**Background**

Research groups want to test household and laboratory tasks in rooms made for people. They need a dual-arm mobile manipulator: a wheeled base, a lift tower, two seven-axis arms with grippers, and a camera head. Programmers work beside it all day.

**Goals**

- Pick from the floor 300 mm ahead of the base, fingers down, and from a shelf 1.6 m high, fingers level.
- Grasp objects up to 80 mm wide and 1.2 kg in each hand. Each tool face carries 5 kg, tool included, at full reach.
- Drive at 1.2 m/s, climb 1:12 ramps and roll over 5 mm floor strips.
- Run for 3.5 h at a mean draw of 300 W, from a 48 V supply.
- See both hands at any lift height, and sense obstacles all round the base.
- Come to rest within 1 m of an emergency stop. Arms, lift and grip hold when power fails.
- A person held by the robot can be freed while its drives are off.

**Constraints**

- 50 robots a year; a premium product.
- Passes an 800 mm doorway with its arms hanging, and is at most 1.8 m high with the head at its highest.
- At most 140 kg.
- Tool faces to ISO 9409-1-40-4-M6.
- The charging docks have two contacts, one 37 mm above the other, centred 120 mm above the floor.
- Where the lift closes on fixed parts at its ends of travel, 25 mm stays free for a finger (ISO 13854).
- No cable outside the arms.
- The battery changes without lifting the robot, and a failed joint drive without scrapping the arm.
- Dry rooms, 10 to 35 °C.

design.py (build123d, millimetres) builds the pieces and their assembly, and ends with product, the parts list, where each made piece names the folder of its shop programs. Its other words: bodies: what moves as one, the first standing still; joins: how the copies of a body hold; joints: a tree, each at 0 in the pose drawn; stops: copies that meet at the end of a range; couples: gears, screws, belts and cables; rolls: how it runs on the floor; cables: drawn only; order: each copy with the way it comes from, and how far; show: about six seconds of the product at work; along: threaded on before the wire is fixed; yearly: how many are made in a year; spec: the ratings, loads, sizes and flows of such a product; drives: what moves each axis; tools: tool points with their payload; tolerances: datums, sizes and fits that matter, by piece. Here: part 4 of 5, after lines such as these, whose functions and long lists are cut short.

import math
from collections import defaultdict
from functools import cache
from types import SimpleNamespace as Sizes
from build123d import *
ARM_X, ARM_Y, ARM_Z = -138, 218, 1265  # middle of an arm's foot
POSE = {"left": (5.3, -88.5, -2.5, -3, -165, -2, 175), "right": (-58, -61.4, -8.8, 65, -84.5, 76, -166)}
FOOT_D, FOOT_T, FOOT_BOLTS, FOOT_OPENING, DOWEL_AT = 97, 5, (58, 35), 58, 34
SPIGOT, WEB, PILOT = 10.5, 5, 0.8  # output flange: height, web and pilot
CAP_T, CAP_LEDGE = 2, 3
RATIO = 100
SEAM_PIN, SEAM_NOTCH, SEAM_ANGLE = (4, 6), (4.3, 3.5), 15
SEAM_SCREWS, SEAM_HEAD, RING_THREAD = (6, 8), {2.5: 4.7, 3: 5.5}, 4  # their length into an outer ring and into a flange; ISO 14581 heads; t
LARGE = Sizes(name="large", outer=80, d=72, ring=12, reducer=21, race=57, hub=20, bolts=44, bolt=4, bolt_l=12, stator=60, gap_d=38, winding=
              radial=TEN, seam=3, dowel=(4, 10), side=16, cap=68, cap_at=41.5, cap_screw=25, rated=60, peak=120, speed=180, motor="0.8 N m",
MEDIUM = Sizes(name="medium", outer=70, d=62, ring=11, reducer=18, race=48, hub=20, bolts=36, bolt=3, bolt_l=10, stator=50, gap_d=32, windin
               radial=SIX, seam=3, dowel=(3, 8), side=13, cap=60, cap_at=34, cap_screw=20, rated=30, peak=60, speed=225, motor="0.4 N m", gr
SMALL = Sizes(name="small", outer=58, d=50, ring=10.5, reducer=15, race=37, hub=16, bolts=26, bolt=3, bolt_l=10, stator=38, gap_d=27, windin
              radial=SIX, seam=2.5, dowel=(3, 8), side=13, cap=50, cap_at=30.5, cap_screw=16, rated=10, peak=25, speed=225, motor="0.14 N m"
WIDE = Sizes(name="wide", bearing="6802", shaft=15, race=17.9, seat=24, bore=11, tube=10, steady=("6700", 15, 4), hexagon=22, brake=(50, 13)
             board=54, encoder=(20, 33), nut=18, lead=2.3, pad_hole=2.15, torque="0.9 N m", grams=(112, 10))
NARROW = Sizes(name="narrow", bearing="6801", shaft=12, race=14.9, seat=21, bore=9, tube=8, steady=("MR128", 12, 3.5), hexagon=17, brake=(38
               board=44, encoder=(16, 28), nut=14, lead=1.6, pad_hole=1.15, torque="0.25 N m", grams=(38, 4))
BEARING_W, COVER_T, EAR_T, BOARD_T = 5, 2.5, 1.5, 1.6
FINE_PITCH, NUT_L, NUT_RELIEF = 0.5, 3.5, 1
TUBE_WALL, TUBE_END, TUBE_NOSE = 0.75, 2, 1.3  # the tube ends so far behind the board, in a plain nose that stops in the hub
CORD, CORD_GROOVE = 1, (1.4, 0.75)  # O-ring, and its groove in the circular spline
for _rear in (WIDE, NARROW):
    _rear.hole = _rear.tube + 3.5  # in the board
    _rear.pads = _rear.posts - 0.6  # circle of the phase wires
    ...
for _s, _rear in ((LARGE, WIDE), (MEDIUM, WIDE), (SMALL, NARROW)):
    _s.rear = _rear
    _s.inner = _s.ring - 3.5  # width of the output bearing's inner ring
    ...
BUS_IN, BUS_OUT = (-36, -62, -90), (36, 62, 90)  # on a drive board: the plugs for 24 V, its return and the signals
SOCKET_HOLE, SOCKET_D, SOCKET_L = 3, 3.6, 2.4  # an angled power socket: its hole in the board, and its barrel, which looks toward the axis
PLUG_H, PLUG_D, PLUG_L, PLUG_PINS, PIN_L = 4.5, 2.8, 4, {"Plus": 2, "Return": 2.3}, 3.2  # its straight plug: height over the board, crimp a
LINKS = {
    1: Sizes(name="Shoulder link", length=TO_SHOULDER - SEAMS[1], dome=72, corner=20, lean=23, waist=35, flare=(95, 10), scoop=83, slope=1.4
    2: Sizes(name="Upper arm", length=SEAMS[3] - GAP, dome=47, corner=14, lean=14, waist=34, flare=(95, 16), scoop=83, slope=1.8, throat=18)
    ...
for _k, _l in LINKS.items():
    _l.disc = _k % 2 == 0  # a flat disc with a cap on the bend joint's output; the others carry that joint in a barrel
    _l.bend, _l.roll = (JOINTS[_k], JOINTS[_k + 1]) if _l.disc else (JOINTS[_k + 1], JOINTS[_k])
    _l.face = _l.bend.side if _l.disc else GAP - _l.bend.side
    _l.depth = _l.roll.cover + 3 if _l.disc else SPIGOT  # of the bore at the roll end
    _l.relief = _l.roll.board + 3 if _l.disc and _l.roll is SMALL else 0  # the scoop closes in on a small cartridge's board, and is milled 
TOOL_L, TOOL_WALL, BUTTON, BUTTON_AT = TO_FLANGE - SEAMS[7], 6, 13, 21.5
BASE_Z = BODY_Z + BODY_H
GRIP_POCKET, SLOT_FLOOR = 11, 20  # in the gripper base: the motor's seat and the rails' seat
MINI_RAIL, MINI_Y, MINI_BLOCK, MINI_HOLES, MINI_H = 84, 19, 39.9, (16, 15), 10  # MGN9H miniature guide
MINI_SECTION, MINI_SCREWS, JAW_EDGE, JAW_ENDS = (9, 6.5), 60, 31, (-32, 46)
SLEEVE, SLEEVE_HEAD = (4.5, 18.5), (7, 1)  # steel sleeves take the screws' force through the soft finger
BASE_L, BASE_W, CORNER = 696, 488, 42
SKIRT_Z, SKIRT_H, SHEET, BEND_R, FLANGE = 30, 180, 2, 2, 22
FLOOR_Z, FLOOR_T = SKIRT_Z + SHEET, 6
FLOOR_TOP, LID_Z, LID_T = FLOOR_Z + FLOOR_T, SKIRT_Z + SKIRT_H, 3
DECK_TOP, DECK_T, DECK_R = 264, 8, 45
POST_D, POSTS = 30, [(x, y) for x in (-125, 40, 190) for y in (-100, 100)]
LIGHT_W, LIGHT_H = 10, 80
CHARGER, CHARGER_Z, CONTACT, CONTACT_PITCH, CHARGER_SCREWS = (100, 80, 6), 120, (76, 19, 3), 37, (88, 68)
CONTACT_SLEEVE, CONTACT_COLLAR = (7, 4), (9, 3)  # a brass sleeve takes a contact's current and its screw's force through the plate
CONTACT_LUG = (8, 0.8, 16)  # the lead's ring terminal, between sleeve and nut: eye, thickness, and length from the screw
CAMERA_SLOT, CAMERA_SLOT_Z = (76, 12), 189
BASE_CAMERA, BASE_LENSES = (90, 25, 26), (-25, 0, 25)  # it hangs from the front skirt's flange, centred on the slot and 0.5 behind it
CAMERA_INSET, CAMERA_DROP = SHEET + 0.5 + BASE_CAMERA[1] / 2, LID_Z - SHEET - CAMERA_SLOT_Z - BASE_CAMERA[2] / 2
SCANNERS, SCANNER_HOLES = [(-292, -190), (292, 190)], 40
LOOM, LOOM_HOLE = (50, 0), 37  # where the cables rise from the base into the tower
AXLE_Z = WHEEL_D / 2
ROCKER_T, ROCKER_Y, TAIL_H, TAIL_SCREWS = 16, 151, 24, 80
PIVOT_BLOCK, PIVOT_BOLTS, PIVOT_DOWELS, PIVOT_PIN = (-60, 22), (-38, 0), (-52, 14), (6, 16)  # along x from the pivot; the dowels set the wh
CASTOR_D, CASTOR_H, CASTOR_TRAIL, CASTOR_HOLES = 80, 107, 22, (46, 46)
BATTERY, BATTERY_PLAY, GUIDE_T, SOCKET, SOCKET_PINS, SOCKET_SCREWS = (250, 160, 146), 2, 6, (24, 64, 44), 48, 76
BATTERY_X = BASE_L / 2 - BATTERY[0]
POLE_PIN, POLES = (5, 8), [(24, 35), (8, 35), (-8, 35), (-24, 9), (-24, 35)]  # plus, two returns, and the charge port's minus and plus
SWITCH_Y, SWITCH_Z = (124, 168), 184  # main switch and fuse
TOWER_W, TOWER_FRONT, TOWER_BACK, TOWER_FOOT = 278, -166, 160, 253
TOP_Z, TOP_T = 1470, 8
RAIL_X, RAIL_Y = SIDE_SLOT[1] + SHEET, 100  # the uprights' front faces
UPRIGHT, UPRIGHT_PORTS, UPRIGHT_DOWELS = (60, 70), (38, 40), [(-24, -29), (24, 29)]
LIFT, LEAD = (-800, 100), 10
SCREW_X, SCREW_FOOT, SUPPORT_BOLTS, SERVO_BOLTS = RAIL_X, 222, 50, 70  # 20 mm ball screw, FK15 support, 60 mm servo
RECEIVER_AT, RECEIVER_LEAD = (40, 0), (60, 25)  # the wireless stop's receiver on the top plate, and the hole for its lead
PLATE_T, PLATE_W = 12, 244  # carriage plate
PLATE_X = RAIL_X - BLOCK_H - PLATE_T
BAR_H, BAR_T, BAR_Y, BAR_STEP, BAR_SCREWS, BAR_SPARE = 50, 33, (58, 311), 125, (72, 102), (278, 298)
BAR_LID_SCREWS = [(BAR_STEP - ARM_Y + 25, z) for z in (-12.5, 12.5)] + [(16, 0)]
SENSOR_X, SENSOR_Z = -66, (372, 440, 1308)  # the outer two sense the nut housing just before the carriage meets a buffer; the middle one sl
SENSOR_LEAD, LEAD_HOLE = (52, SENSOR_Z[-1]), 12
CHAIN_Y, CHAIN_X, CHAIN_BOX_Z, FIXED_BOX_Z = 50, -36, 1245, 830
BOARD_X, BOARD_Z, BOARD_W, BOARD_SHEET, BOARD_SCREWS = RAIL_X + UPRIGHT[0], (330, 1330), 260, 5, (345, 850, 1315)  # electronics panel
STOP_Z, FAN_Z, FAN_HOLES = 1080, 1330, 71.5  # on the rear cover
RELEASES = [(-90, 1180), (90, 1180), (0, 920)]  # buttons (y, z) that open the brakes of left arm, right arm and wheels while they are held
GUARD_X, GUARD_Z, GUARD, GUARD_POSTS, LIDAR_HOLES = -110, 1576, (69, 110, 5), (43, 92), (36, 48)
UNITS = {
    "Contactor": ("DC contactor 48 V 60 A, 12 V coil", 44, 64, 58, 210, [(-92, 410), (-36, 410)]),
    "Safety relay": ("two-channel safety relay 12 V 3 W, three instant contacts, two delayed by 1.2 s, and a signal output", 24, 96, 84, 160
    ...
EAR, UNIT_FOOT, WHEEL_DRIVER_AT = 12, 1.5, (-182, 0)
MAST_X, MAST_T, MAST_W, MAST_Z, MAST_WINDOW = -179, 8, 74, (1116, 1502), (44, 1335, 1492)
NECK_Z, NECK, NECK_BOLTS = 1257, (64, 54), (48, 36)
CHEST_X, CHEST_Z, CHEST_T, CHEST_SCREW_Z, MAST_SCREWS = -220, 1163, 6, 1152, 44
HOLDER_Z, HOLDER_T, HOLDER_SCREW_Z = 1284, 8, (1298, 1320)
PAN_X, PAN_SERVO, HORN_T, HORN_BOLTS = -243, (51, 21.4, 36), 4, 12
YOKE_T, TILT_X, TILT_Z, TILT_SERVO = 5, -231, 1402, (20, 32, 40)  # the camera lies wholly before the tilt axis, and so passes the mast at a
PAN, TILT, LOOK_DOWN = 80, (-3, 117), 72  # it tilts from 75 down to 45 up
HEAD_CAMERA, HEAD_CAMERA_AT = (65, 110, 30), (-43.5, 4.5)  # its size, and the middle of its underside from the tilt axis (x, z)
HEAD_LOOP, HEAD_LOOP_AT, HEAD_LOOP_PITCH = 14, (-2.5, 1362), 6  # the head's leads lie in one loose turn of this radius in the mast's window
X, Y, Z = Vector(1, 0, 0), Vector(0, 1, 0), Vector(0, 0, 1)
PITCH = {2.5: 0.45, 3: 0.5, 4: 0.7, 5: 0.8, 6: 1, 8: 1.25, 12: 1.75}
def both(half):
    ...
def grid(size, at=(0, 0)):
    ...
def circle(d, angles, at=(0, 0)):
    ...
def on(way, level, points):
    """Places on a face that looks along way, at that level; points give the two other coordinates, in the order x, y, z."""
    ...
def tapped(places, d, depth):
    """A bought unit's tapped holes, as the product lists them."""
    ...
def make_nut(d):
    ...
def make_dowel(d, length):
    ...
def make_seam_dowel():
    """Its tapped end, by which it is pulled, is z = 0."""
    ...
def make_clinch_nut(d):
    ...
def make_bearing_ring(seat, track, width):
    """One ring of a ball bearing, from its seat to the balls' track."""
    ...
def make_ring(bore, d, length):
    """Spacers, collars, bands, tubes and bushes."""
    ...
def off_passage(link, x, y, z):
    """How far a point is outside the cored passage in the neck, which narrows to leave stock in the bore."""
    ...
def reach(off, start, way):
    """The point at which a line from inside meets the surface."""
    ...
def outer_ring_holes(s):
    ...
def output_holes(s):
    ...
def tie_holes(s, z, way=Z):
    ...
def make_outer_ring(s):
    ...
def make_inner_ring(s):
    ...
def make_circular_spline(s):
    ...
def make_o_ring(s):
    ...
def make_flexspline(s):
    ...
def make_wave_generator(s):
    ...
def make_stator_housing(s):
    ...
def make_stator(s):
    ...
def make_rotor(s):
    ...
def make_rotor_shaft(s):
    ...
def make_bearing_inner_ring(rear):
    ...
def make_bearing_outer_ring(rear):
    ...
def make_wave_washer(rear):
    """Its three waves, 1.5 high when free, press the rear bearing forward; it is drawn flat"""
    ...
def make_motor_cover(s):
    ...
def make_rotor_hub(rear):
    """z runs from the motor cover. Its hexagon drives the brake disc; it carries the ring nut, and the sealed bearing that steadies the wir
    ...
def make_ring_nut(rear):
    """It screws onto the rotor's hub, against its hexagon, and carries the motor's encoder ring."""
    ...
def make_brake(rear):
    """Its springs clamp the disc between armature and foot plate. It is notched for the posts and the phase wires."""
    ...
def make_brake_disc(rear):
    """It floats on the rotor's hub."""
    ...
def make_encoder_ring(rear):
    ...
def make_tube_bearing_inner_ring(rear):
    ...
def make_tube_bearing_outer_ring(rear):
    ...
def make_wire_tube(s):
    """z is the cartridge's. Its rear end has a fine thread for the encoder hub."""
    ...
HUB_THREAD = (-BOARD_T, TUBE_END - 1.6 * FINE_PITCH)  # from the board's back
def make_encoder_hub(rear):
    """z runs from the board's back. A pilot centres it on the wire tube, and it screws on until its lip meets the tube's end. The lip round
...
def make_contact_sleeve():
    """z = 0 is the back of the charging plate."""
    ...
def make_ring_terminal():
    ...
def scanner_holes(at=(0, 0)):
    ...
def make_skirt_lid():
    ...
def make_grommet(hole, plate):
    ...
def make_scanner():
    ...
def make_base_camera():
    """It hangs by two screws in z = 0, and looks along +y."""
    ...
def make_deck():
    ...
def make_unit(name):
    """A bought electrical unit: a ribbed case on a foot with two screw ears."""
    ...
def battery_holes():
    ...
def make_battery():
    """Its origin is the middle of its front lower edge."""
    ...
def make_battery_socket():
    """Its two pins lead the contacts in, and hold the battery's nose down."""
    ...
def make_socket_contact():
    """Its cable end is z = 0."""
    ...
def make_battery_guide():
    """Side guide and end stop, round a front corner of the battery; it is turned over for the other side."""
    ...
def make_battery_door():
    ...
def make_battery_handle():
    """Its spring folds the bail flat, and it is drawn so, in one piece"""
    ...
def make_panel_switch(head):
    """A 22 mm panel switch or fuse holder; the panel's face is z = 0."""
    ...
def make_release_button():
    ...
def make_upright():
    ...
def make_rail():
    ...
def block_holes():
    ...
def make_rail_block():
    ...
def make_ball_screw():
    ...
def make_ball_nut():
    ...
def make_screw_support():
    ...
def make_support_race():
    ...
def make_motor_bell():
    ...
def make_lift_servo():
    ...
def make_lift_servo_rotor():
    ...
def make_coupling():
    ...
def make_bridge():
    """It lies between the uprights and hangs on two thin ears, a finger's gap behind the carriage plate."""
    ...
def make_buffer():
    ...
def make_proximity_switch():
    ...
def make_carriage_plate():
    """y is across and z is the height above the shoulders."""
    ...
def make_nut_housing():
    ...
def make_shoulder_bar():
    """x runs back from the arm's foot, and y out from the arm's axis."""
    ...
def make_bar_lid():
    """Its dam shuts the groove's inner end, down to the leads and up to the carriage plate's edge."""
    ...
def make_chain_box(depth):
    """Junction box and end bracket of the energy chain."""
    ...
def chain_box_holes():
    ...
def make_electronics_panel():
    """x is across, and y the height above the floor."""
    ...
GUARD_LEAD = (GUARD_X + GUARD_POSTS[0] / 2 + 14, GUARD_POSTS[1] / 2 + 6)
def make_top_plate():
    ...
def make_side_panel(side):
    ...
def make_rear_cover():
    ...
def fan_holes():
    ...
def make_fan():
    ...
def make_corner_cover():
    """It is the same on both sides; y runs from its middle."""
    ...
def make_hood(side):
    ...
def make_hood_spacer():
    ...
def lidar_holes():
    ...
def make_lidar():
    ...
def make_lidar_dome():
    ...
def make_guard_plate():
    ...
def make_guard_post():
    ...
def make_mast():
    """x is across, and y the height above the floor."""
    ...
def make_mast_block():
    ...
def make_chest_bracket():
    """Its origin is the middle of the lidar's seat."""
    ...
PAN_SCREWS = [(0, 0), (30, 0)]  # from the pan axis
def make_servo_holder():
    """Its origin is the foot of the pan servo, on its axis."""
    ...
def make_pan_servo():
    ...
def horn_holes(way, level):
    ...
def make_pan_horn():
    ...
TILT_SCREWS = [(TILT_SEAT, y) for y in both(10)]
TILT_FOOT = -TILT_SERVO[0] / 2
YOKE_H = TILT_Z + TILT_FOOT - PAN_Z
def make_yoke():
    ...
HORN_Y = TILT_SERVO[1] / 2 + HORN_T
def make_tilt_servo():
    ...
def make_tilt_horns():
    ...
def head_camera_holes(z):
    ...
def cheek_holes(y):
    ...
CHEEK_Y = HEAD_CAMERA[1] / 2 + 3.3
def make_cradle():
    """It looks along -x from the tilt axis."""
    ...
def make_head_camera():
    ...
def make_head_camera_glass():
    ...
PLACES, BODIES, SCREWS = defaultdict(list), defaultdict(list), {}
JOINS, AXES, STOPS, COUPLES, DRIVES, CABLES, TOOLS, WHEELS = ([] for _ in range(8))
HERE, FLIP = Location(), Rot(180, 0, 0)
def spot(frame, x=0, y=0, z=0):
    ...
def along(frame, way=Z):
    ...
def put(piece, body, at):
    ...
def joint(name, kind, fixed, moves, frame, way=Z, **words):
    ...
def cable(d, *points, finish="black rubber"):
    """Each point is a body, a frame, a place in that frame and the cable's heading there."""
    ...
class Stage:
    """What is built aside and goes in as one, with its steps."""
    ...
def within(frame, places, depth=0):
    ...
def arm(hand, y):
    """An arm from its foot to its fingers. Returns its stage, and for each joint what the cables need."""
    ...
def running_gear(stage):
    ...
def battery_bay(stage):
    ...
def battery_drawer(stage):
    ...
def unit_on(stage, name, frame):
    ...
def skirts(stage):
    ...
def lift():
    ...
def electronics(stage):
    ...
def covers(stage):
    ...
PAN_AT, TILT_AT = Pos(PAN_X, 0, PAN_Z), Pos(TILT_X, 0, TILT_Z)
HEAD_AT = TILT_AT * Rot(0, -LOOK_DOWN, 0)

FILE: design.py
def head(stage):
    mast, chest, holder, yoke, eye = (Stage(n) for n in ("mast", "chest lidar", "pan servo", "yoke", "head camera"))
    mast.fit("Mast", "carriage", Location(Plane.YZ.offset(MAST_X)))
    seat = Pos(CHEST_X, 0, CHEST_Z)
    chest.fit("Chest bracket", "carriage", seat)
    chest.step([put("Chest lidar", "carriage", seat * FLIP), put("Lidar dome", "carriage", seat * FLIP)], -Z, 25)
    chest.screws("Sunk screw", 3, 10, "carriage", within(seat * FLIP, lidar_holes(), -CHEST_T))
    mast.take(chest, -X, 10)
    mast.screws("Sunk screw", 4, 16, "carriage", on(X, MAST_X + MAST_T, [(y, CHEST_SCREW_Z) for y in both(MAST_SCREWS / 2)]))
    foot = Pos(PAN_X, 0, HOLDER_Z + HOLDER_T)
    holder.fit("Servo holder", "carriage", foot)
    pan = holder.step([put("Pan servo", "carriage", foot), put("Pan horn", "head", PAN_AT)], Z, 40)
    holder.screws("Screw", 3, 12, "carriage", within(foot, on(-Z, -HOLDER_T, PAN_SCREWS)))
    mast.take(holder, -X, 10)
    mast.screws("Screw", 4, 16, "carriage", on(-X, MAST_X - 7, [(y, z) for y in both(MAST_SCREWS / 2) for z in HOLDER_SCREW_Z]))
    yoke.fit("Yoke", "head", PAN_AT)
    tilt = yoke.step([put("Tilt servo", "head", TILT_AT), put("Tilt horns", "head camera", HEAD_AT)], Z, 10)
    yoke.screws("Screw", 3, 12, "head", within(TILT_AT, on(-Z, TILT_FOOT - 7, TILT_SCREWS)), path=[-(YOKE_H + 6) * Z])
    mast.take(yoke, Z, 10)
    mast.screws("Sunk screw", 2.5, 8, "head", within(PAN_AT, horn_holes(Z, YOKE_T)))
    eye.fit("Cradle", "head camera", HEAD_AT)
    eye.step([put("Head camera", "head camera", HEAD_AT), put("Head camera glass", "head camera", HEAD_AT)], along(HEAD_AT), 25)
    eye.screws("Screw", 3, 8, "head camera", within(HEAD_AT, head_camera_holes(HEAD_CAMERA_AT[1] - 4)))
    eye.screws("Sunk screw", 2.5, 8, "head camera", within(HEAD_AT, cheek_holes(CHEEK_Y)))
    mast.take(eye, along(HEAD_AT), 40)
    mast.screws("Sunk screw", 2.5, 8, "head camera", within(HEAD_AT, horn_holes(Y, HORN_Y + YOKE_T) + horn_holes(-Y, -HORN_Y - YOKE_T)))
    stage.fit("Mast block", "carriage", Location(Plane.YZ.offset(MAST_X + MAST_T)) * Pos(0, NECK_Z), -X, 60)
    stage.take(mast, -X, 10)
    stage.screws("Screw", 5, 70, "carriage", on(-X, MAST_X, grid(NECK_BOLTS, (0, NECK_Z))))
    joint("head pan", "hinge", "carriage", "head", PAN_AT, range=both(PAN))
    joint("head tilt", "hinge", "head", "head camera", TILT_AT, Y, range=TILT)
    DRIVES.extend({"joint": name, "by": servo, "rated": 2, "peak": 3, "speed": 18} for name, servo in (("head pan", pan), ("head tilt", tilt)))


ROBOT, WAYS = Stage("robot"), {}
ROBOT.fit("Floor plate", "base", Pos(0, 0, FLOOR_Z))
battery_bay(ROBOT)
running_gear(ROBOT)
ROBOT.step([put("Deck post", "base", p) for p in on(Z, FLOOR_TOP, POSTS)], Z, 10)
ROBOT.screws("Screw", 8, 20, "base", on(-Z, FLOOR_Z, POSTS))
unit_on(ROBOT, "Wheel driver", Pos(*WHEEL_DRIVER_AT, FLOOR_TOP))
skirts(ROBOT)
ROBOT.take(lift(), Z, 210)
ROBOT.screws("Sunk screw", 8, 25, "base", on(Z, DECK_TOP, POSTS))
electronics(ROBOT)
covers(ROBOT)
head(ROBOT)
for _hand, _y, _bar in zip(POSE, both(ARM_Y), PLACES["Shoulder bar"]):
    _stage, WAYS[_hand] = arm(_hand, _y)
    ROBOT.take(_stage, -X, 10)
    ROBOT.screws("Screw", 6, 35, "carriage", on(X, ARM_X + BAR_T - 8, grid(FOOT_BOLTS, (_y, ARM_Z))))
    ROBOT.fit("Bar lid", "carriage", _bar, path=[(BAR_T - PLATE_X + ARM_X + 1) * X, 40 * along(_bar, Y)])
    ROBOT.screws("Sunk screw", 3, 8, "carriage", within(_bar, on(X, BAR_T, BAR_LID_SCREWS)))
battery_drawer(ROBOT)


# ---------------------------------------------------------------- cables
def run(d, *points, finish="black rubber"):
    """A cable on the base or the tower, through places with their headings."""
    cable(d, *(("base", HERE, at, way) for at, way in points), finish=finish)


def in_neck(number, z, share=0.5):
    """A place across a link's passage at that height."""
    off = lambda *p: off_passage(LINKS[number], *p)
    y = min(range(-10, 50), key=lambda y: off(0, y, z))
    near, far = (reach(off, (0, y, z), (0, way, 0)).Y for way in both(1))
    return near + (far - near) * share


def service_loop(radius, x):
    """Two thirds of a turn round a joint's axis, for the lead of lane x; the four lie two by two. Each place is across, ahead and up, with its heading."""
    r, up = radius - math.copysign(1.05, x), math.copysign(1.05, abs(x) - 2)
    turn = [(r * math.sin(a), r * math.cos(a), up, math.cos(a), -math.sin(a)) for a in map(math.radians, range(60, 301, 60))]
    return [(math.copysign(1.05, x), 0.45 * radius, up, 0, 1), *turn]


def through_link(number, leg, x):
    """The way from a joint's wire tube, round its service loop and through the link that it moves, to just behind the next joint's board."""
    link, body, frame = LINKS[number], leg.moved, leg.link
    if link.disc:
        y, low = link.face + WEB + (link.bend.cap_at - link.face - WEB - CAP_T) / 2, link.bend.outer / 2
        loop = [(body, frame, (u, y + up, v), (du, 0, dv)) for u, v, up, du, dv in service_loop((link.bend.bolts + link.bend.cap) / 4, x)]  # outside the cap's posts
        return loop + [(body, frame, (x, in_neck(number, low), low), Z)]
    z, high, low, behind = link.length - 14, link.scoop - 22, link.bend.d / 2 + 2, link.face + link.bend.board + 6
    loop = [(body, frame, (u, v + 3, z + up - k), (du, dv, -0.05)) for k, (u, v, up, du, dv) in enumerate(service_loop(link.roll.outer / 2 - 15, x))]
    return loop + [(body, frame, (x, in_neck(number, high), high), (0, 0.5, -1)), (body, frame, (x, in_neck(number, low, 0.85), low), (0, 1, -0.8)),
                   (body, frame, (x, behind, link.bend.rear.board / 2 - 4), (0, 0.3, -1))]


def through_tube(leg, place):
    return [(leg.fixed, leg.at, (*place, leg.s.board + BOARD_T + 3), -Z), (leg.moved, leg.turned, (*place, -2), -Z)]


def at_plug(leg, pole, angles):
    """Where a lead of the bus leaves its plug, or comes to it."""
    angle, rear, sign = angles[pole], leg.s.rear, 1 if angles is BUS_OUT else -1
    if pole == 2:
        return (leg.fixed, leg.at, (3, sign * rear.plugs / 2, leg.s.board + BOARD_T + 1), (sign, -0.3, sign))
    return (leg.fixed, leg.at, (*circle(rear.plugs - 2 * (SOCKET_L + PLUG_L), [angle])[0], leg.s.board + BOARD_T + PLUG_H), (*circle(-2 * sign, [angle])[0], 0))


def wire_arm(hand, side):
    legs, bar = WAYS[hand], lambda y, x, z, way: ("carriage", HERE, (x, side * y, ARM_Z + z), way)
    # The left arm's leads leave the junction box through the plate; the right arm's first cross behind the plate, clipped to it, clear of the screw
    across = lambda z: [bar(y, PLATE_X + PLATE_T + 8, z + 4, Y) for y in (12 - CHAIN_Y, CHAIN_Y - 18)] * (side > 0)
    feed = lambda z: [*across(z), bar(CHAIN_Y - 5, PLATE_X + PLATE_T, z, -X), bar(CHAIN_Y + 14, PLATE_X - 6, z, side * Y),
                      bar(BAR_STEP + 5, PLATE_X - 4, z, side * Y), bar(ARM_Y - 18, PLATE_X + 4, z, side * Y), bar(ARM_Y, ARM_X + 11, z, -X)]
    last, places, lanes = legs[-1], circle(3.4, (-30, 60, 150, 240)), (3.15, 1.05, -1.05, -3.15)
    flange = lambda at, way: (last.moved, last.link * Pos(0, 0, TOOL_L), at, way)
    over = lambda leg, at, height, way: (leg.fixed, leg.at, (*at, leg.s.board + BOARD_T + height), way)
    for pole, (d, finish) in enumerate(((2, "red rubber"), (2, "black rubber"), (1.6, "violet rubber"))):
        way, angle = feed(lanes[pole]), BUS_OUT[pole]
        for number, leg in enumerate(legs, 1):
            rim = leg.s.rear.encoder[1] / 2 - 1
            cable(d, *way, *[over(leg, (3, 1 - rim), 6, (0, -1, -0.3))] * (pole == 2), at_plug(leg, pole, BUS_IN), finish=finish)
            arch = over(leg, circle(11, [angle], places[pole])[0], 8, (*circle(-2, [angle])[0], 0))
            way = [at_plug(leg, pole, BUS_OUT), *[over(leg, (3, rim), 6, (-0.5, -1, 0.5))] * (pole == 2), arch, *through_tube(leg, places[pole])]
            way += through_link(number, leg, lanes[pole]) if number in LINKS else []
        cable(d, *way, flange((lanes[pole] - 2, 3, 0), Z), flange((lanes[pole] - 2, 3, BASE_Z + GRIP_POCKET - 54), Z), finish=finish)
    for y, finish in zip((-1.1, 0, 1.1), ("red rubber", "black rubber", "blue rubber")):  # the button's lamp, return and contact, to the gripper's driver
        cable(1, flange((SMALL.outer / 2 - 3, y, BUTTON_AT - 1 - TOOL_L), -X), flange((11, y, BUTTON_AT - 1 - TOOL_L), -X), flange((5.5, y, -4), Z),
              flange((5.5, y, BASE_Z + GRIP_POCKET - 54), Z), finish=finish)
    lead = feed(lanes[3]) + [point for number, leg in enumerate(legs[:-1], 1) for point in through_tube(leg, places[3]) + through_link(number, leg, lanes[3])]
    cable(1.8, *lead, *through_tube(last, places[3]), flange((0, 0, -4), Z), flange((0, -9, 4.5), -Y), flange((0, -58, 4.5), -Y), flange((0, -65.5, -4), (0, 0.18, -1)),
          flange((0, -60.5, -31), (0, 0.18, -1)), flange((0, -68, -38), -Y), flange((0, -77, -37), -Y), finish="grey rubber")


for _hand, _side in zip(POSE, both(1)):
    wire_arm(_hand, _side)


def terminal(name, end=1, across=0, copy=0):
    """A terminal on the lid of a unit, near its upper or lower end."""
    _, _, length, height, *_ = UNITS[name]
    return spot(PLACES[name][copy], across, end * (length / 2 - 9), height)


def stop_contact(k):
    """One of the four leads on the safety relay's instant contacts."""
    return terminal("Safety relay", 1, 5 * k - 7.5) - 12 * Z


def patch(d, a, b, x=95, finish="black rubber"):
    """A cable between two terminals on the electronics panel."""
    run(d, (a, X), (Vector(x, (a.Y + b.Y) / 2, (a.Z + b.Z) / 2), (0, b.Y - a.Y, b.Z - a.Z)), (b, -X), finish=finish)


def riser(place, to, way=-X):
    """Through the lid and the deck, and on to a terminal on the panel."""
    x, y = LOOM[0] + place[0], LOOM[1] + place[1]
    lower = [((x, y, LID_Z - 5), Z), ((x, y, DECK_TOP + 6), Z), ((x + 75, y + to.Y / 4, DECK_TOP + 76), Z)]
    return lower + [((125, (y + to.Y) / 2, min(to.Z - 50, 640)), Z)] * (to.Z > 500) + [((108 if way == -X else to.X - 30, to.Y, to.Z - 50), Z)] * (to.Z > 800) + [(to, way)]


def wire_base():
    plus, minus, wheel_return, *charge = ((BATTERY_X - SOCKET[0], y, FLOOR_TOP + z) for y, z in POLES)
    switch, fuse = (lambda y, name=name: spot(PLACES[name][0], y, 0, -42) for name in ("Main switch", "Fuse holder"))
    driver = lambda across, end: terminal("Wheel driver", end, across)
    run(6, (plus, -X), ((48, 50, 110), Z), ((110, 124, 170), X), ((220, 150, SWITCH_Z), X), (fuse(5), X), finish="red rubber")
    run(6, (fuse(-5), -X), ((switch(0) + fuse(0)) / 2 - 20 * X, -Y), (switch(5), X), finish="red rubber")
    run(6, (switch(-5), -X), ((180, 122, 192), -X), ((72, 80, 178), -Y), ((62, 30, 178), -Y), *riser((10, 4), terminal("Terminal block", -1, -10)), finish="red rubber")
    run(6, (minus, -X), ((52, 0, 100), Z), *riser((8, -7), terminal("Terminal block", -1, 10)))
    for z, lug, pole, finish in zip(both(CONTACT_PITCH / 2), PLACES["Ring terminal"], charge, ("black rubber", "red rubber")):
        run(4, (spot(lug, CONTACT_LUG[2], 0, 3), -Y), ((-305, -48, CHARGER_Z + z / 2 + 15), X), ((-140, -55, CHARGER_Z + z / 2 + 15), X),
            ((-40, -55, CHARGER_Z + z / 2 + 15), X), (pole, X), finish=finish)
    for hand, side in zip(POSE, both(1)):
        cable(7, (hand + " rocker", HERE, (0, side * (ROCKER_Y + ROCKER_T / 2), AXLE_Z), -side * Y), (hand + " rocker", HERE, (0, side * (ROCKER_Y - 20), AXLE_Z), -side * Y),
              ("base", HERE, (-70, side * 66, 92), -X), ("base", HERE, (-150, side * 60, 104), -X), ("base", HERE, driver(12, side), -Z))
    run(5, (driver(-24, -1), Z), ((-140, -70, 168), X), ((10, -56, 170), X), *riser((1, -12), terminal("Contactor", 1, -10, 1)), finish="red rubber")
    run(5, (driver(-12, -1), Z), ((-140, -70, 158), X), ((-30, -66, 158), X), (wheel_return, X))
    run(4, (driver(-18, 1), Z), ((-140, 70, 168), X), ((10, 56, 168), X), *riser((2, -4), terminal("Lift driver", -1, 28)), finish="violet rubber")
    run(2.5, (driver(-6, 1), Z), ((-140, 70, 160), X), ((10, 56, 160), X), *riser((3, 6), spot(PLACES["Release button"][2], 5, 0, -42), X), finish="white rubber")
    run(3, (driver(24, -1), Z), ((-140, -70, 178), X), ((10, -56, 180), X), *riser((-6, -11.5), stop_contact(0)), finish="yellow rubber")
    run(8, ((SCREW_X + 30, 0, 110), X), ((41, -4, 170), Z), *riser((-9, -4), terminal("Lift driver", -1, 0)), finish="orange rubber")
    run(4, ((CAMERA_INSET + (BASE_CAMERA[1] - BASE_L) / 2, 0, CAMERA_SLOT_Z), X), ((-140, 62, 186), X), ((0, 52, 180), X), *riser((-9, 6), terminal("USB hub", -1, -30)), finish="grey rubber")
    for (x, y), place, across in zip(SCANNERS, ((-3, 11), (2, 13)), (-30, -15)):
        side = math.copysign(1, y)
        run(4, ((x, y, LID_Z + LID_T), -Z), ((x - side * 20, y, 196), -side * X), ((LOOM[0] + side * 70, side * 128, 198), -side * X), ((LOOM[0] + side * 34, side * 70, 186), -side * Y),
            *riser(place, terminal("Network switch", -1, across)), finish="blue rubber")
    lights = [spot(at, 0, SHEET + 3, LIGHT_H + 6) for at in PLACES["Light strip"]]
    for (rear, front), side in zip((lights[1::-1], lights[2:]), both(1)):
        by_skirt = lambda x, z, way: ((x, side * (BASE_W / 2 - 10), z), way)
        run(2.5, (rear, Z), by_skirt(260, 190, -X), by_skirt(-260, 190, -X), (front, -Z))
        run(2.5, (rear, Z), by_skirt(260, 196, -X), by_skirt(110, 196, -X), ((LOOM[0] + 18, side * 150, 190), -side * Y), ((LOOM[0] + 14, side * 60, 184), -side * Y),
            *riser((-2, 2 + 1.5 * side), terminal("Logic converter", -1, 4 * side - 12)))


def wire_tower():
    rail = lambda across: terminal("Contactor", 1, across, 1)
    logic = lambda across: terminal("Logic converter", 1, across)
    patch(6, terminal("Terminal block", 1, -10), terminal("Contactor", -1, 0), 120, "red rubber")
    patch(6, terminal("Contactor", 1, 10), terminal("Contactor", -1, 0, 1), 85, "red rubber")
    minus = lambda across: terminal("Terminal block", 1, across)
    patch(5, terminal("Terminal block", 1, -20), terminal("Logic converter", -1, 10), 110)
    patch(5, rail(0), terminal("Lift driver", -1, 18), finish="red rubber")
    patch(5, minus(2), terminal("Lift driver", -1, 10), 100)
    patch(4, terminal("Computer", -1, 0), terminal("Lift driver", 1, 20), 100, "violet rubber")
    patch(3, logic(-16), terminal("Safety relay", 1, -5), 130)
    for k in range(2):
        patch(3, terminal("Safety relay", -1, 10 * k - 5), terminal("Contactor", -1, 14, k), 105)
        patch(4, rail(8 + 6 * k), terminal("Arm converter", -1, 0, k), 85, "red rubber")
        patch(4, minus(10 + 8 * k), terminal("Arm converter", -1, 16, k), 75)
        patch(6, terminal("Arm converter", 1, 0, k), terminal("Arm controller", -1, -20, k), 80)
        patch(4, terminal("Arm controller", 1, 0, k), terminal("Network switch", -1, 15 * k), 65, "blue rubber")
        run(5, (terminal("Arm controller", -1, 20, k), X), ((60, CHAIN_Y - 20 + 30 * k, FIXED_BOX_Z + 40), -Z), ((BOARD_X, CHAIN_Y - 4 + 8 * k, FIXED_BOX_Z + 14), -X))
    into_box = lambda y, z: ((BOARD_X, CHAIN_Y + y, FIXED_BOX_Z + z), -X)
    run(6, (terminal("USB hub", -1, 20), X), ((80, 70, 950), -Z), into_box(3, 28), finish="grey rubber")
    for k in range(2):  # the wrist cameras' coaxial leads
        run(1.8, (terminal("Computer", -1, 42 + 6 * k), X), ((96, 46 + 4 * k, 950), -Z), into_box(14 * k - 7, 21), finish="grey rubber")
    patch(4, terminal("Terminal block", 1, -3), terminal("Release converter", -1, 0), 100)
    for k, (y, z) in enumerate(RELEASES):
        button = lambda across: spot(PLACES["Release button"][k], across, 0, -42)
        run(2.5, (terminal("Release converter", 1, 8 * k - 8), X), ((85, (100 + y) / 2, (815 + z) / 2), (0, y - 100, z - 815)), (button(-5), X), finish="white rubber")
        if k < 2:
            load = terminal("Arm controller", 1, 20, k)
            run(2.5, (button(5), -X), ((80, (y + load.Y) / 2, (z + load.Z) / 2), -Z), (load, -X), finish="white rubber")
    for k, stop_input in enumerate((terminal("Lift driver", 1, 0), terminal("Arm controller", -1, 0, 0), terminal("Arm controller", -1, 0, 1)), 1):
        patch(3, stop_contact(k), stop_input, 112 + 4 * k, "yellow rubber")
    patch(2.5, terminal("Safety relay", -1, 0) + 12 * Z, terminal("Computer", -1, -42), 134, "yellow rubber")
    run(4, (terminal("Network switch", -1, 30), X), ((70, 10, 950), -Z), into_box(-4, 28), finish="blue rubber")
    run(3, (terminal("Computer", -1, 35), X), ((92, 40, 950), -Z), into_box(-2, 21))  # the head servos' serial bus
    run(3, (terminal("Safety relay", 1, 0), X), ((95, 36, 700), Z), into_box(3, 21))  # and their 12 V
    for across, name, end in ((-8, "Computer", -1), (0, "Network switch", 1), (8, "USB hub", 1)):
        patch(4, logic(across), terminal(name, end, -30), 105 + across)
    patch(4, terminal("Computer", -1, -15), terminal("Network switch", 1, 15), 85, "blue rubber")
    patch(4, terminal("Computer", -1, 15), terminal("USB hub", 1, 0), 85, "grey rubber")
    run(4, ((TOWER_BACK + SHEET - 42, 0, STOP_Z), -X), ((95, 10, STOP_Z - 40), -Z), ((105, 24, 540), -Z), (terminal("Safety relay", 1, 5), -X), finish="yellow rubber")
    run(3, ((*RECEIVER_LEAD, TOP_Z + TOP_T), -Z), ((*RECEIVER_LEAD, TOP_Z), -Z), ((108, 14, 1200), -Z), ((TOWER_BACK + SHEET - 42, 7, STOP_Z), X), finish="yellow rubber")
    for y, finish in zip((0, 3), ("red rubber", "black rubber")):
        run(1.6, ((TOWER_BACK - 12, y - 20, FAN_Z - 40), -Z), ((108, y - 100, 900), -Z), (logic(15 + y), -X), finish=finish)
    (y, z), wall = SENSOR_LEAD, RAIL_Y - UPRIGHT[1] / 2 - 2
    run(3, ((SENSOR_X + 6, y, z), X), ((BOARD_X + 10, y, z), X), ((90, y, z - 70), -Z), (terminal("Lift driver", 1, -20), -X))
    for k, z in enumerate(SENSOR_Z[:2]):  # the lower leads are clipped to the upright, before the energy chain's lane, and pass under its lowest loop
        x, low = SENSOR_X + 11 + 4 * k, DECK_TOP + 3 + 4 * k
        run(3, ((SENSOR_X + 6, wall, z - 8), (1, 0, -1)), ((x, wall, z - 25), -Z), ((x, wall, low + 14), -Z), ((x + 14, wall, low), X), ((40, wall, low), X),
            ((110, 50 - 6 * k, 380), Z), ((100, -40, 660), Z), (terminal("Lift driver", -1, -20 - 8 * k), -X))
    run(4, ((GUARD_X + 28, 32.5, GUARD_Z - 12), Y), ((*GUARD_LEAD, GUARD_Z - 40), -Z), ((*GUARD_LEAD, TOP_Z), -Z), ((-30, 40, TOP_Z - 20), X), ((100, -70, 1260), -Z),
        (terminal("Network switch", 1, 0), -X), finish="blue rubber")
    foot = FIXED_BOX_Z - 40
    loop = foot - LIFT[1] / 2
    cable(20, ("base", HERE, (CHAIN_X + 3, CHAIN_Y, foot), -Z), ("base", HERE, (CHAIN_X, CHAIN_Y, loop), -Z), ("base", HERE, (CHAIN_X, 0, loop - CHAIN_Y), -Y),
          ("base", HERE, (CHAIN_X, -CHAIN_Y, loop), Z),
          ("carriage", HERE, (CHAIN_X, -CHAIN_Y, CHAIN_BOX_Z - 100), Z), ("carriage", HERE, (CHAIN_X, -CHAIN_Y, CHAIN_BOX_Z - 40), Z), finish="black plastic")
    at = lambda x, y, z, way: ("carriage", HERE, (x, y, z), way)
    out = lambda y, z: [at(PLATE_X + PLATE_T + 12, 12 - CHAIN_Y, NECK_Z + z, Y), at(PLATE_X + PLATE_T, y, NECK_Z + z, -X), at(MAST_X, y, NECK_Z + z, -X)]
    rise = lambda y: [at(MAST_X - 12, y, HOLDER_Z, Z), at(MAST_X - 12, y, HOLDER_Z + 44, Z)]
    cable(4, *out(0, -4), at(CHEST_X + 24, 0, NECK_Z - 30, -Z), at(CHEST_X + 24, 0, CHEST_Z, -Z), finish="blue rubber")
    cable(3, *out(-3.5, 3), at(MAST_X - 26, -22, HOLDER_Z, Z), at(PAN_X + 32, -PAN_SERVO[1] / 2, HOLDER_Z + HOLDER_T + 8, Y))
    turn = lambda y, a: at(MAST_X + HEAD_LOOP_PITCH * a / 360, *circle(2 * (HEAD_LOOP + y), [a], HEAD_LOOP_AT)[0], (0, *circle(2, [a + 90])[0]))
    tail = lambda y: at(MAST_X + HEAD_LOOP_PITCH, HEAD_LOOP_AT[0] + HEAD_LOOP + y, HEAD_LOOP_AT[1] + HEAD_LOOP, Z)
    slack = lambda y: [*rise(y), *(turn(y, a) for a in range(0, 361, 45)), tail(y)]  # it pays out as the head pans and tilts
    cable(3, *out(0, 3), *slack(0), ("head", HERE, (TILT_X + TILT_SERVO[2] + TILT_FOOT, 0, TILT_Z), (-1, 0, 1)))
    cable(3, *out(3.5, 3), *slack(3.2), ("head", HERE, (TILT_X + 32, 28, TILT_Z), (-1, 0, 1)),
          ("head camera", HEAD_AT, (HEAD_CAMERA_AT[0] + HEAD_CAMERA[0] / 2, 34, HEAD_CAMERA_AT[1] + 12), -X), finish="grey rubber")


wire_base()
wire_tower()

# ---------------------------------------------------------------- what each piece is
BAR, SHEET_AL, CAST, STEEL, INOX, ALLOY, NYLON = ("aluminium 6061-T6", "aluminium 5052-H32", "aluminium A356", "mild steel S235", "stainless steel 304",
                                                  "alloy steel 42CrMo4", "PA12")
WHITE, PALE, BLACK, SATIN, ZINC = "#ddd6cf paint", "#d9d5d0 plastic", "#17171a paint", "aluminium", "zinc steel"
BEARING_GRAMS = {"6802": 7, "6801": 6, "6700": 1.9, "MR128": 1}
PIECES = {}


def made(material, finish, *names, **words):
    PIECES.update({name: {"folder": name.lower().replace(" ", "_"), "material": material, "finish": finish, **words} for name in names})


def bought(name, sold_as, finish, material, grams, *threads, **words):
    PIECES[name] = {"bought": sold_as, "finish": finish, "material": material, "grams": grams, **({"threads": sum(threads, [])} if threads else {}), **words}

def stud(d, start, end, pitch=None, male=True):
    return [{"male": male, "d": d, "pitch": pitch or PITCH[d], "from": (0, 0, start), "to": (0, 0, end)}]


made(STEEL, BLACK, "Floor plate", "Castor seat", "Rocker", "Rocker seat")
made(BAR, SATIN, "Seat spacer", "Battery guide", "Hood spacer", "Pivot block", "Motor bell", "Nut housing", "Carriage plate", "Shoulder bar", "Top plate",
     "Guard plate", "Guard post", "Mast", "Mast block", "Electronics panel")
made(BAR, BLACK, "Deck", "Deck post", "Skirt lid", "Chest bracket", "Gripper adapter", "Gripper base")
made(BAR, "#3c4046 paint", "Gripper body")
made(BAR, "#1238c8 paint", "Bridge")
made(BAR, WHITE, "Arm root", "Tool flange", "Jaw")
made("aluminium 6063-T6", SATIN, "Upright")
made(SHEET_AL, SATIN, "Left side panel", "Right side panel", "Rear cover", "Corner cover", "Left hood", "Right hood")
made(INOX, "stainless steel", "Side skirt")
made(INOX, "#232022 paint", "Front skirt", "Rear skirt", "Battery door")
made("acetal (POM)", "#12704a plastic", "Charging plate")
made("brass C360", "nickel", "Charging contact")
made(CAST, WHITE, *(link.name for link in LINKS.values()))
made(ALLOY, "blackened steel", "Pinion", "Rack")
made(NYLON, PALE, "Camera mount", "Cradle")
made("TPU", PALE, "Finger")
made(NYLON, "#8c8a82 plastic", "Servo holder")
made(NYLON, "#1d1d1f plastic", "Yoke", "Bar lid")
for _s in (LARGE, MEDIUM, SMALL):
    _size = _s.name.title()
    made(BAR, SATIN, f"{_size} stator housing", f"{_size} motor cover", f"{_size} output flange")
    made(ALLOY, "blackened steel", f"{_size} rotor shaft")
    made(INOX, "stainless steel", f"{_size} wire tube", threads=stud(_s.rear.tube, _s.board + BOARD_T + TUBE_END - TUBE_NOSE, _s.board, FINE_PITCH))
    made(NYLON, "#1d1d1f plastic", f"{_size} cap")
    made("silicone", "black rubber", f"{_size} band")
    PIECES[f"{_size} O-ring"] = {"bought": f"ORING {_s.race}x{CORD}"}
    _reducer = f"strain wave reducer {RATIO}:1, {_s.d} mm, {_s.rated} N m, with sealed crossed-roller bearing, ordered with radial mounting holes"
    _motor = f"frameless motor {_s.stator} mm, 24 V, {_s.motor}"
    for (_part, _sold_as, _finish, *_threads), _grams in zip((
            ("outer ring", _reducer, "steel", tapped(outer_ring_holes(_s), _s.seam, RING_THREAD)), ("inner ring", _reducer, "steel", tapped(output_holes(_s), _s.bolt, _s.inner)),
            ("circular spline", _reducer, "blackened steel", tapped(tie_holes(_s, _s.reducer), 2.5, _s.reducer - _s.ring)), ("flexspline", _reducer, "steel"),
            ("wave generator", _reducer, "steel"), ("stator", _motor, "copper"), ("rotor", _motor, "nickel")), _s.grams):
        bought(f"{_size} {_part}", _sold_as, _finish, "steel", _grams, *_threads)
for _rear in (WIDE, NARROW):
    _size = _rear.name.title()
    made("FR4", "green plastic", f"{_size} drive board")
    made(ALLOY, "blackened steel", f"{_size} rotor hub", threads=stud(_rear.nut, _rear.hub, _rear.hub - NUT_L + NUT_RELIEF, FINE_PITCH))
    made(BAR, SATIN, f"{_size} ring nut", threads=stud(_rear.nut, 0, NUT_L, FINE_PITCH, male=False))
    made(BAR, SATIN, f"{_size} encoder hub", threads=stud(_rear.tube, *HUB_THREAD, FINE_PITCH, male=False))
    for _part, _number, *_sizes in (("bearing", _rear.bearing, _rear.shaft, _rear.seat, BEARING_W), ("tube bearing", _rear.steady[0], _rear.tube, *_rear.steady[1:])):
        for _ring, _share in (("inner", 0.4), ("outer", 0.6)):
            bought(f"{_size} {_part} {_ring} ring", "ball bearing {}-2RS, {} x {} x {}".format(_number, *_sizes), "steel", "steel", round(_share * BEARING_GRAMS[_number], 1))
    for _part, _grams in zip(("brake", "brake disc"), _rear.grams):
        bought(f"{_size} {_part}", "spring-applied brake {} x {}, 24 V 3 W, {}, with floating disc".format(*_rear.brake, _rear.torque), "blackened steel", "steel", _grams)
    bought(f"{_size} wave washer", f"wave washer for bearing {_rear.bearing}, 1.5 free", "steel", "spring steel", 0.4, flexible=True)
    bought(f"{_size} wire bush", f"cable bush for a {_rear.tube} mm hole", "white plastic", "PA6", 0.1)
    bought(f"{_size} encoder ring", "magnetic nonius ring {} x {}, 32 and 31 pole pairs, on a steel back".format(*_rear.encoder), "dark grey plastic", "steel", 2.5)
    bought(f"{_size} board post", f"hexagon post M2.5 x {_rear.post}, male and female", "brass", "brass", round(_rear.post / 10, 1), stud(2.5, 0, -5),
           stud(2.5, _rear.post, _rear.post - 6, male=False))
for (_pole, _pin), _finish in zip(PLUG_PINS.items(), ("red plastic", "black plastic")):
    for _part, _grams in (("socket", 0.5), ("plug", 0.2)):
        bought(f"{_pole} {_part}", f"single-pole connector {_pin} mm, 20 A: angled board socket and straight crimp plug for 1.5 mm2", _finish, "brass", _grams)
bought("Gap pad", "thermal gap pad 13 x 5.5 x 4, 6 W/mK, self-adhesive", "pink rubber", "silicone", 0.9)
bought("Seam dowel", "hardened pull dowel {} m6 x {}, tapped M2".format(*SEAM_PIN), "steel", "steel", 0.5)
bought("Root plug", "blanking plug 16 x 5", "dark grey plastic", "PC", 0.4)
bought("Finger sleeve", f"headed compression limiter for M3, {SLEEVE[0]} x {SLEEVE[1]}", ZINC, "steel", 1.3)
bought("Contact sleeve", "brass shoulder spacer for M4, {} x {}, collar {} x {}".format(*CONTACT_SLEEVE, *CONTACT_COLLAR), "brass", "brass", 2)
bought("Ring terminal", "tinned crimp ring terminal M4, 2.5 mm2", "nickel", "copper", 1.3)
bought("Button bush", "cable bush for a 5 mm hole", "white plastic", "PA6", 0.1)
bought("Wrist button", "lit push button 13 x 13, 24 V", "#62c8ff plastic", "PC", 2)
for _part, _finish, _grams, *_threads in (("Wrist camera", SATIN, 66, tapped(camera_holes(), 3, 6)), ("Wrist camera glass", "black plastic", 4)):
    bought(_part, "GMSL2 depth camera 76 mm, 12 V 2 W over its coaxial lead", _finish, "aluminium", _grams, *_threads)
for _part, _finish, _grams, *_threads in (("Head camera", PALE, 210, tapped(head_camera_holes(HEAD_CAMERA_AT[1]), 3, 6), tapped(cheek_holes(HEAD_CAMERA[1] / 2), 2.5, 6)),
                                          ("Head camera glass", "black plastic", 10)):
    bought(_part, "USB stereo depth camera 110 mm, 5 V 3 W", _finish, "ABS", _grams, *_threads)
bought("Base camera", "USB depth camera 90 mm, 5 V 2 W", "black plastic", "ABS", 75, tapped(camera_holes(), 3, 7))
bought("Camera spacer", f"spacer for M3, 6 x {CAMERA_DROP:g}", SATIN, "aluminium", 0.3)
for _part, _finish, _grams, *_threads in (("Top lidar", BLACK, 240, tapped(lidar_holes(), 3, 6)), ("Chest lidar", SATIN, 240, tapped(lidar_holes(), 3, 6)), ("Lidar dome", "#0a8c8c plastic", 25)):
    bought(_part, "dome lidar 360 x 59 degrees, 12 V 6.5 W, Ethernet", _finish, "aluminium", _grams, *_threads)
bought("Floor lidar", "flat lidar 360 degrees, 12 V 3 W", "#1c4a6c plastic", "PC", 150, tapped(on(-Z, 0, scanner_holes()), 3, 7))
bought("Light strip", "LED light bar 80 mm, 12 V 1 W", "#e020d0 plastic", "PC", 12)
for _sold_as, _parts in {
    "planetary gear motor 36 mm, flat motor 24 V 15 W, 71:1, with spring-applied brake, encoder and terminated CAN driver": (
        ("Gear motor", "steel", 259, tapped(gear_motor_holes(0), 3, 6)), ("Gear motor shaft", "steel", 8)),
    "miniature ball guide MGN9H, rail 84, tapped from below": (("Mini rail", "blackened steel", 32, tapped(mini_rail_holes(), 4, MINI_SECTION[1])),
                                                               ("Mini block", "blackened steel", 26, tapped(on(Z, MINI_H, grid(MINI_HOLES)), 3, 3))),
    f"swivel castor {CASTOR_D} mm, 100 kg": (("Castor plate", ZINC, 120), ("Castor fork", ZINC, 160), ("Castor wheel", "grey rubber", 170)),
    "hub motor 170 mm, 48 V 250 W, 10 N m, with encoder and spring-applied brake of 8 N m": (("Hub motor stator", "steel", 2100, tapped(hub_holes(), 6, 13)),
                                                                                              ("Hub motor wheel", "black rubber", 1500)),
    "ball screw 20 x 10, 1256 long, with flanged nut and a hexagon socket in its top end": (("Ball screw", "steel", 2760), ("Ball nut", "steel", 340)),
    "fixed support FK15 with paired angular-contact bearings and lock nut": (("Screw support", "blackened steel", 280), ("Support race", "steel", 110)),
    "servo motor 60 mm, 48 V 400 W, 1.27 N m, with brake of 1.5 N m and absolute encoder": (("Lift servo", BLACK, 1450), ("Lift servo rotor", "steel", 350)),
    "serial servo 12 V 6 W, 2 N m": (("Pan servo", "#a05a1c paint", 62, tapped(on(-Z, 0, PAN_SCREWS), 3, 6)), ("Pan horn", SATIN, 4, tapped(horn_holes(Z, 0), 2.5, HORN_T - 0.1))),
    "serial servo with two horns, 12 V 6 W, 2 N m": (("Tilt servo", "black plastic", 55, tapped(on(-Z, TILT_FOOT, TILT_SCREWS), 3, 6)),
                                                     ("Tilt horns", SATIN, 8, tapped(horn_holes(Y, HORN_Y) + horn_holes(-Y, -HORN_Y), 2.5, HORN_T - 0.1))),
}.items():
    for _part, _finish, _grams, *_threads in _parts:
        bought(_part, _sold_as, _finish, "steel", _grams, *_threads)
bought("Rail", "profile rail HGR20, 1120 long", "steel", "steel", 2470)
bought("Rail block", "ball guide block HGH20CA", "steel", "steel", 300, tapped(block_holes(), 5, 6))
bought("Coupling", "clamp disc coupling 34 mm, 14 to 12, 6 N m", SATIN, "aluminium", 62)
bought("Buffer", "rubber buffer 20 x 35, M6", "black rubber", "rubber", 18, stud(6, 0, -7))
for _name, _hole, _plate in (("Lid", LOOM_HOLE, LID_T), ("Deck", LOOM_HOLE, DECK_T), ("Panel", LEAD_HOLE, BOARD_SHEET), ("Top", LEAD_HOLE, TOP_T)):
    bought(_name + " grommet", f"grommet for a {_hole} mm hole in {_plate} mm plate", "black rubber", "rubber", round(_hole / 8))
bought("Limit switch", "inductive proximity switch, 4 mm on all metals, 12 V, normally closed", "black plastic", "PA6", 20)
bought("Rocker bush", "flanged sintered bronze bush 16 x 20 x 16, flange 24 x 2", "bronze", "sintered bronze", 14)
bought("Shoulder screw", "shoulder screw ISO 7379, 16 x 40, M12", "blackened steel", "steel", 112, stud(12, 0, -18))
bought("Carriage box", "junction box with energy chain bracket, 84 deep", "black plastic", "PA6", 110, tapped(chain_box_holes(), 4, 10))
bought("Fixed box", "junction box with energy chain bracket, 30 deep", "black plastic", "PA6", 50, tapped(chain_box_holes(), 4, 10))
bought("Fan", "fan 80 mm, 12 V 2 W", "black plastic", "PBT-GF30", 80, tapped(fan_holes(), 4, 12))
bought("Main switch", "rotary main switch 22 mm, 48 V 63 A", "black plastic", "PA6", 60, stud(22, 0, -12, 1))
bought("Fuse holder", "panel fuse holder 22 mm, with 40 A fuse 10 x 38, 58 V", "black plastic", "PA6", 45, stud(22, 0, -12, 1))
bought("Battery", "LiFePO4 battery 48 V 24 Ah with protection board, thermistor, drawer plug and a diode-guarded charge port", "#2a2c30 paint", "aluminium", 10500,
       tapped(battery_holes(), 5, 12))
for _part, *_rest in (("Battery socket", "black plastic", "PBT-GF30", 100), ("Socket contact", "nickel", "brass", 5)):
    bought(_part, "drawer socket 48 V 60 A, five poles, with guide pins", *_rest)
bought("Battery handle", "sprung folding case handle 110 mm, 40 kg", ZINC, "steel", 170)
bought("Release button", "guarded push button 22 mm, 24 V 3 A, one make contact", "yellow plastic", "PA6", 35, stud(22, 0, -12, 1))
bought("Stop button", "emergency stop button 22 mm, twist release, two break contacts", "red plastic", "PA6", 55, stud(22, 0, -12, 1))
bought("Switch nut", "ring nut M22 x 1", "black plastic", "PA6", 3, stud(22, 0, 5, 1, male=False))
for _name, _unit in UNITS.items():
    bought(_name, _unit[0], "#2a2c30 paint" if _unit[1] > 60 else "grey plastic", "aluminium", _unit[4])
PIECES["Stop receiver"]["material"] = "ABS"  # its aerial is inside
for _name, (_kind, _d, _length) in SCREWS.items():
    _finish = "blackened steel" if _kind == "Black screw" else "steel"
    if _kind == "Seam screw" or _d == 2.5 and _kind in ("Sunk screw", "Black screw"):
        bought(_name, f"countersunk screw ISO 14581, M{_d} x {_length}", _finish, "steel", round(0.1 + 0.005 * _d ** 2 * _length, 1), stud(_d, (_d - SEAM_HEAD[_d]) / 2, -_length))
    else:
        PIECES[_name] = {"bought": {"Screw": "ISO4762", "Button screw": "ISO7380", "Sunk screw": "ISO10642"}[_kind] + f" M{_d}x{_length}"}
for _name, _sold_as in (("Top bearing inner ring", "BEARING 6002"), ("Top bearing outer ring", "BEARING 6002"), ("Nut M4", "ISO4032 M4"), ("Set screw", "ISO4026 M3x3"),
                        ("Foot dowel", "ISO2338 5x12"), ("Tool dowel", "ISO2338 6x12"), ("Dowel 4x10", "ISO2338 4x10"), ("Dowel 3x8", "ISO2338 3x8"),
                        ("Pivot dowel", "ISO2338 6x16"), ("Clinch nut M3", "CLINCH M3")):
    PIECES[_name] = {"bought": _sold_as}
PIECES["Clinch nut M4"] = {"bought": "CLINCH M4", "material": "hardened stainless steel", "finish": "stainless steel"}  # type SP, for stainless sheet


def placed(name, part):
    return [at * part for at in PLACES[name]]


if __name__ == "__main__":
    assembly = Compound(children=[
        *placed("Floor plate", make_floor_plate()),  # Floor plate
        *placed("Castor seat", make_castor_seat()),  # Castor seat
        *placed("Castor plate", make_castor_plate()),  # Castor plate
        *placed("Castor fork", make_castor_fork()),  # Castor fork
        *placed("Castor wheel", make_castor_wheel()),  # Castor wheel
        *placed("Seat spacer", make_seat_spacer()),  # Seat spacer
        *placed("Rocker", make_rocker()),  # Rocker
        *placed("Rocker seat", make_rocker_seat()),  # Rocker seat
        *placed("Rocker bush", make_rocker_bush()),  # Rocker bush
        *placed("Hub motor stator", make_hub_stator()),  # Hub motor stator
        *placed("Hub motor wheel", make_hub_wheel()),  # Hub motor wheel
        *placed("Pivot block", make_pivot_block()),  # Pivot block
        *placed("Pivot dowel", make_dowel(*PIVOT_PIN)),  # Pivot dowel
        *placed("Shoulder screw", make_shoulder_screw()),  # Shoulder screw
        *placed("Deck post", make_deck_post()),  # Deck post
        *placed("Wheel driver", make_unit("Wheel driver")),  # Wheel driver
        *placed("Battery", make_battery()),  # Battery
        *placed("Battery guide", make_battery_guide()),  # Battery guide
        *placed("Battery socket", make_battery_socket()),  # Battery socket
        *placed("Socket contact", make_socket_contact()),  # Socket contact
        *placed("Battery door", make_battery_door()),  # Battery door
        *placed("Battery handle", make_battery_handle()),  # Battery handle
        *placed("Side skirt", make_side_skirt()),  # Side skirt
        *placed("Clinch nut M4", make_clinch_nut(4)),  # Clinch nut M4
        *placed("Light strip", make_light_strip()),  # Light strip
        *placed("Front skirt", make_end_skirt(True)),  # Front skirt
        *placed("Charging plate", make_charging_plate()),  # Charging plate
        *placed("Charging contact", make_charging_contact()),  # Charging contact
        *placed("Contact sleeve", make_contact_sleeve()),  # Contact sleeve
        *placed("Ring terminal", make_ring_terminal()),  # Ring terminal
        *placed("Nut M4", make_nut(4)),  # Nut M4
        *placed("Rear skirt", make_end_skirt(False)),  # Rear skirt
        *placed("Main switch", make_panel_switch(26)),  # Main switch
        *placed("Switch nut", make_ring(22, 28, 5)),  # Switch nut
        *placed("Fuse holder", make_panel_switch(22)),  # Fuse holder
        *placed("Skirt lid", make_skirt_lid()),  # Skirt lid
        *placed("Lid grommet", make_grommet(LOOM_HOLE, LID_T)),  # Lid grommet
        *placed("Floor lidar", make_scanner()),  # Floor lidar
        *placed("Base camera", make_base_camera()),  # Base camera
        *placed("Camera spacer", make_ring(3.2, 6, CAMERA_DROP)),  # Camera spacer
        *placed("Deck", make_deck()),  # Deck
        *placed("Deck grommet", make_grommet(LOOM_HOLE, DECK_T)),  # Deck grommet
        *placed("Upright", make_upright()),  # Upright
        *placed("Rail", make_rail()),  # Rail
        *placed("Rail block", make_rail_block()),  # Rail block
        *placed("Limit switch", make_proximity_switch()),  # Limit switch
        *placed("Screw support", make_screw_support()),  # Screw support
        *placed("Support race", make_support_race()),  # Support race
        *placed("Motor bell", make_motor_bell()),  # Motor bell
        *placed("Ball screw", make_ball_screw()),  # Ball screw
        *placed("Ball nut", make_ball_nut()),  # Ball nut
        *placed("Lift servo", make_lift_servo()),  # Lift servo
        *placed("Lift servo rotor", make_lift_servo_rotor()),  # Lift servo rotor
        *placed("Coupling", make_coupling()),  # Coupling
        *placed("Nut housing", make_nut_housing()),  # Nut housing
        *placed("Top bearing inner ring", make_bearing_ring(15, 20.4, 9)),  # Top bearing inner ring
        *placed("Top bearing outer ring", make_bearing_ring(32, 20.5, 9)),  # Top bearing outer ring
        *placed("Bridge", make_bridge()),  # Bridge
        *placed("Buffer", make_buffer()),  # Buffer
        *placed("Carriage plate", make_carriage_plate()),  # Carriage plate
        *placed("Carriage box", make_chain_box(84)),  # Carriage box
        *placed("Top plate", make_top_plate()),  # Top plate
        *placed("Top grommet", make_grommet(LEAD_HOLE, TOP_T)),  # Top grommet
        *placed("Stop receiver", make_unit("Stop receiver")),  # Stop receiver
        *placed("Guard post", make_guard_post()),  # Guard post
        *placed("Guard plate", make_guard_plate()),  # Guard plate
        *placed("Top lidar", make_lidar()),  # Top lidar
        *placed("Lidar dome", make_lidar_dome()),  # Lidar dome
        *placed("Electronics panel", make_electronics_panel()),  # Electronics panel
        *placed("Panel grommet", make_grommet(LEAD_HOLE, BOARD_SHEET)),  # Panel grommet
        *placed("Contactor", make_unit("Contactor")),  # Contactor
        *placed("Safety relay", make_unit("Safety relay")),  # Safety relay
        *placed("Terminal block", make_unit("Terminal block")),  # Terminal block
        *placed("Arm converter", make_unit("Arm converter")),  # Arm converter
        *placed("Logic converter", make_unit("Logic converter")),  # Logic converter
        *placed("Release converter", make_unit("Release converter")),  # Release converter
        *placed("Lift driver", make_unit("Lift driver")),  # Lift driver
        *placed("Arm controller", make_unit("Arm controller")),  # Arm controller
        *placed("Network switch", make_unit("Network switch")),  # Network switch
        *placed("USB hub", make_unit("USB hub")),  # USB hub
        *placed("Computer", make_unit("Computer")),  # Computer
        *placed("Fixed box", make_chain_box(30)),  # Fixed box
        *placed("Left side panel", make_side_panel(-1)),  # Left side panel
        *placed("Clinch nut M3", make_clinch_nut(3)),  # Clinch nut M3
        *placed("Shoulder bar", make_shoulder_bar()),  # Shoulder bar
        *placed("Bar lid", make_bar_lid()),  # Bar lid
        *placed("Corner cover", make_corner_cover()),  # Corner cover
        *placed("Hood spacer", make_hood_spacer()),  # Hood spacer
        *placed("Left hood", make_hood(-1)),  # Left hood
        *placed("Right side panel", make_side_panel(1)),  # Right side panel
        *placed("Right hood", make_hood(1)),  # Right hood
        *placed("Rear cover", make_rear_cover()),  # Rear cover
        *placed("Fan", make_fan()),  # Fan
        *placed("Stop button", make_panel_switch(40)),  # Stop button
        *placed("Release button", make_release_button()),  # Release button
        *placed("Mast", make_mast()),  # Mast
        *placed("Chest bracket", make_chest_bracket()),  # Chest bracket
        *placed("Chest lidar", make_lidar()),  # Chest lidar
        *placed("Servo holder", make_servo_holder()),  # Servo holder
        *placed("Pan servo", make_pan_servo()),  # Pan servo
        *placed("Pan horn", make_pan_horn()),  # Pan horn
        *placed("Yoke", make_yoke()),  # Yoke
        *placed("Tilt servo", make_tilt_servo()),  # Tilt servo
        *placed("Tilt horns", make_tilt_horns()),  # Tilt horns
        *placed("Cradle", make_cradle()),  # Cradle
        *placed("Head camera", make_head_camera()),  # Head camera
        *placed("Head camera glass", make_head_camera_glass()),  # Head camera glass
        *placed("Mast block", make_mast_block()),  # Mast block
        *placed("Arm root", make_arm_root()),  # Arm root
        *placed("Root plug", make_root_plug()),  # Root plug
        *placed("Foot dowel", make_dowel(5, 12)),  # Foot dowel
        *placed("Large rotor shaft", make_rotor_shaft(LARGE)),  # Large rotor shaft
        *placed("Large rotor", make_rotor(LARGE)),  # Large rotor
        *placed("Wide bearing inner ring", make_bearing_inner_ring(WIDE)),  # Wide bearing inner ring
        *placed("Wide bearing outer ring", make_bearing_outer_ring(WIDE)),  # Wide bearing outer ring
        *placed("Large stator housing", make_stator_housing(LARGE)),  # Large stator housing
        *placed("Large stator", make_stator(LARGE)),  # Large stator
        *placed("Wide wave washer", make_wave_washer(WIDE)),  # Wide wave washer
        *placed("Large motor cover", make_motor_cover(LARGE)),  # Large motor cover
        *placed("Large outer ring", make_outer_ring(LARGE)),  # Large outer ring
        *placed("Large circular spline", make_circular_spline(LARGE)),  # Large circular spline
        *placed("Large O-ring", make_o_ring(LARGE)),  # Large O-ring
        *placed("Large inner ring", make_inner_ring(LARGE)),  # Large inner ring
        *placed("Large flexspline", make_flexspline(LARGE)),  # Large flexspline
        *placed("Large wave generator", make_wave_generator(LARGE)),  # Large wave generator
        *placed("Wide brake", make_brake(WIDE)),  # Wide brake
        *placed("Wide brake disc", make_brake_disc(WIDE)),  # Wide brake disc
        *placed("Wide rotor hub", make_rotor_hub(WIDE)),  # Wide rotor hub
        *placed("Wide board post", make_board_post(WIDE)),  # Wide board post
        *placed("Wide tube bearing inner ring", make_tube_bearing_inner_ring(WIDE)),  # Wide tube bearing inner ring
        *placed("Wide tube bearing outer ring", make_tube_bearing_outer_ring(WIDE)),  # Wide tube bearing outer ring
        *placed("Wide ring nut", make_ring_nut(WIDE)),  # Wide ring nut
        *placed("Wide encoder ring", make_encoder_ring(WIDE)),  # Wide encoder ring
        *placed("Wide encoder hub", make_encoder_hub(WIDE)),  # Wide encoder hub
        *placed("Large wire tube", make_wire_tube(LARGE)),  # Large wire tube
        *placed("Wide drive board", make_drive_board(WIDE)),  # Wide drive board
        *placed("Gap pad", make_gap_pad()),  # Gap pad
        *placed("Plus socket", make_power_socket("Plus")),  # Plus socket
        *placed("Return socket", make_power_socket("Return")),  # Return socket
        *placed("Plus plug", make_power_plug("Plus")),  # Plus plug
        *placed("Return plug", make_power_plug("Return")),  # Return plug
        *placed("Seam dowel", make_seam_dowel()),  # Seam dowel
        *placed("Dowel 4x10", make_dowel(*LARGE.dowel)),  # Dowel 4x10
        *placed("Large output flange", make_output_flange(LARGE)),  # Large output flange
        *placed("Wide wire bush", make_wire_bush(WIDE)),  # Wide wire bush
        *placed("Large band", make_band(LARGE)),  # Large band
        *placed("Shoulder link", make_link(1)),  # Shoulder link
        *placed("Upper arm", make_link(2)),  # Upper arm
        *placed("Large cap", make_cap(LARGE)),  # Large cap
        *placed("Medium rotor shaft", make_rotor_shaft(MEDIUM)),  # Medium rotor shaft
        *placed("Medium rotor", make_rotor(MEDIUM)),  # Medium rotor
        *placed("Medium stator housing", make_stator_housing(MEDIUM)),  # Medium stator housing
        *placed("Medium stator", make_stator(MEDIUM)),  # Medium stator
        *placed("Medium motor cover", make_motor_cover(MEDIUM)),  # Medium motor cover
        *placed("Medium outer ring", make_outer_ring(MEDIUM)),  # Medium outer ring
        *placed("Medium circular spline", make_circular_spline(MEDIUM)),  # Medium circular spline
        *placed("Medium O-ring", make_o_ring(MEDIUM)),  # Medium O-ring
        *placed("Medium inner ring", make_inner_ring(MEDIUM)),  # Medium inner ring
        *placed("Medium flexspline", make_flexspline(MEDIUM)),  # Medium flexspline
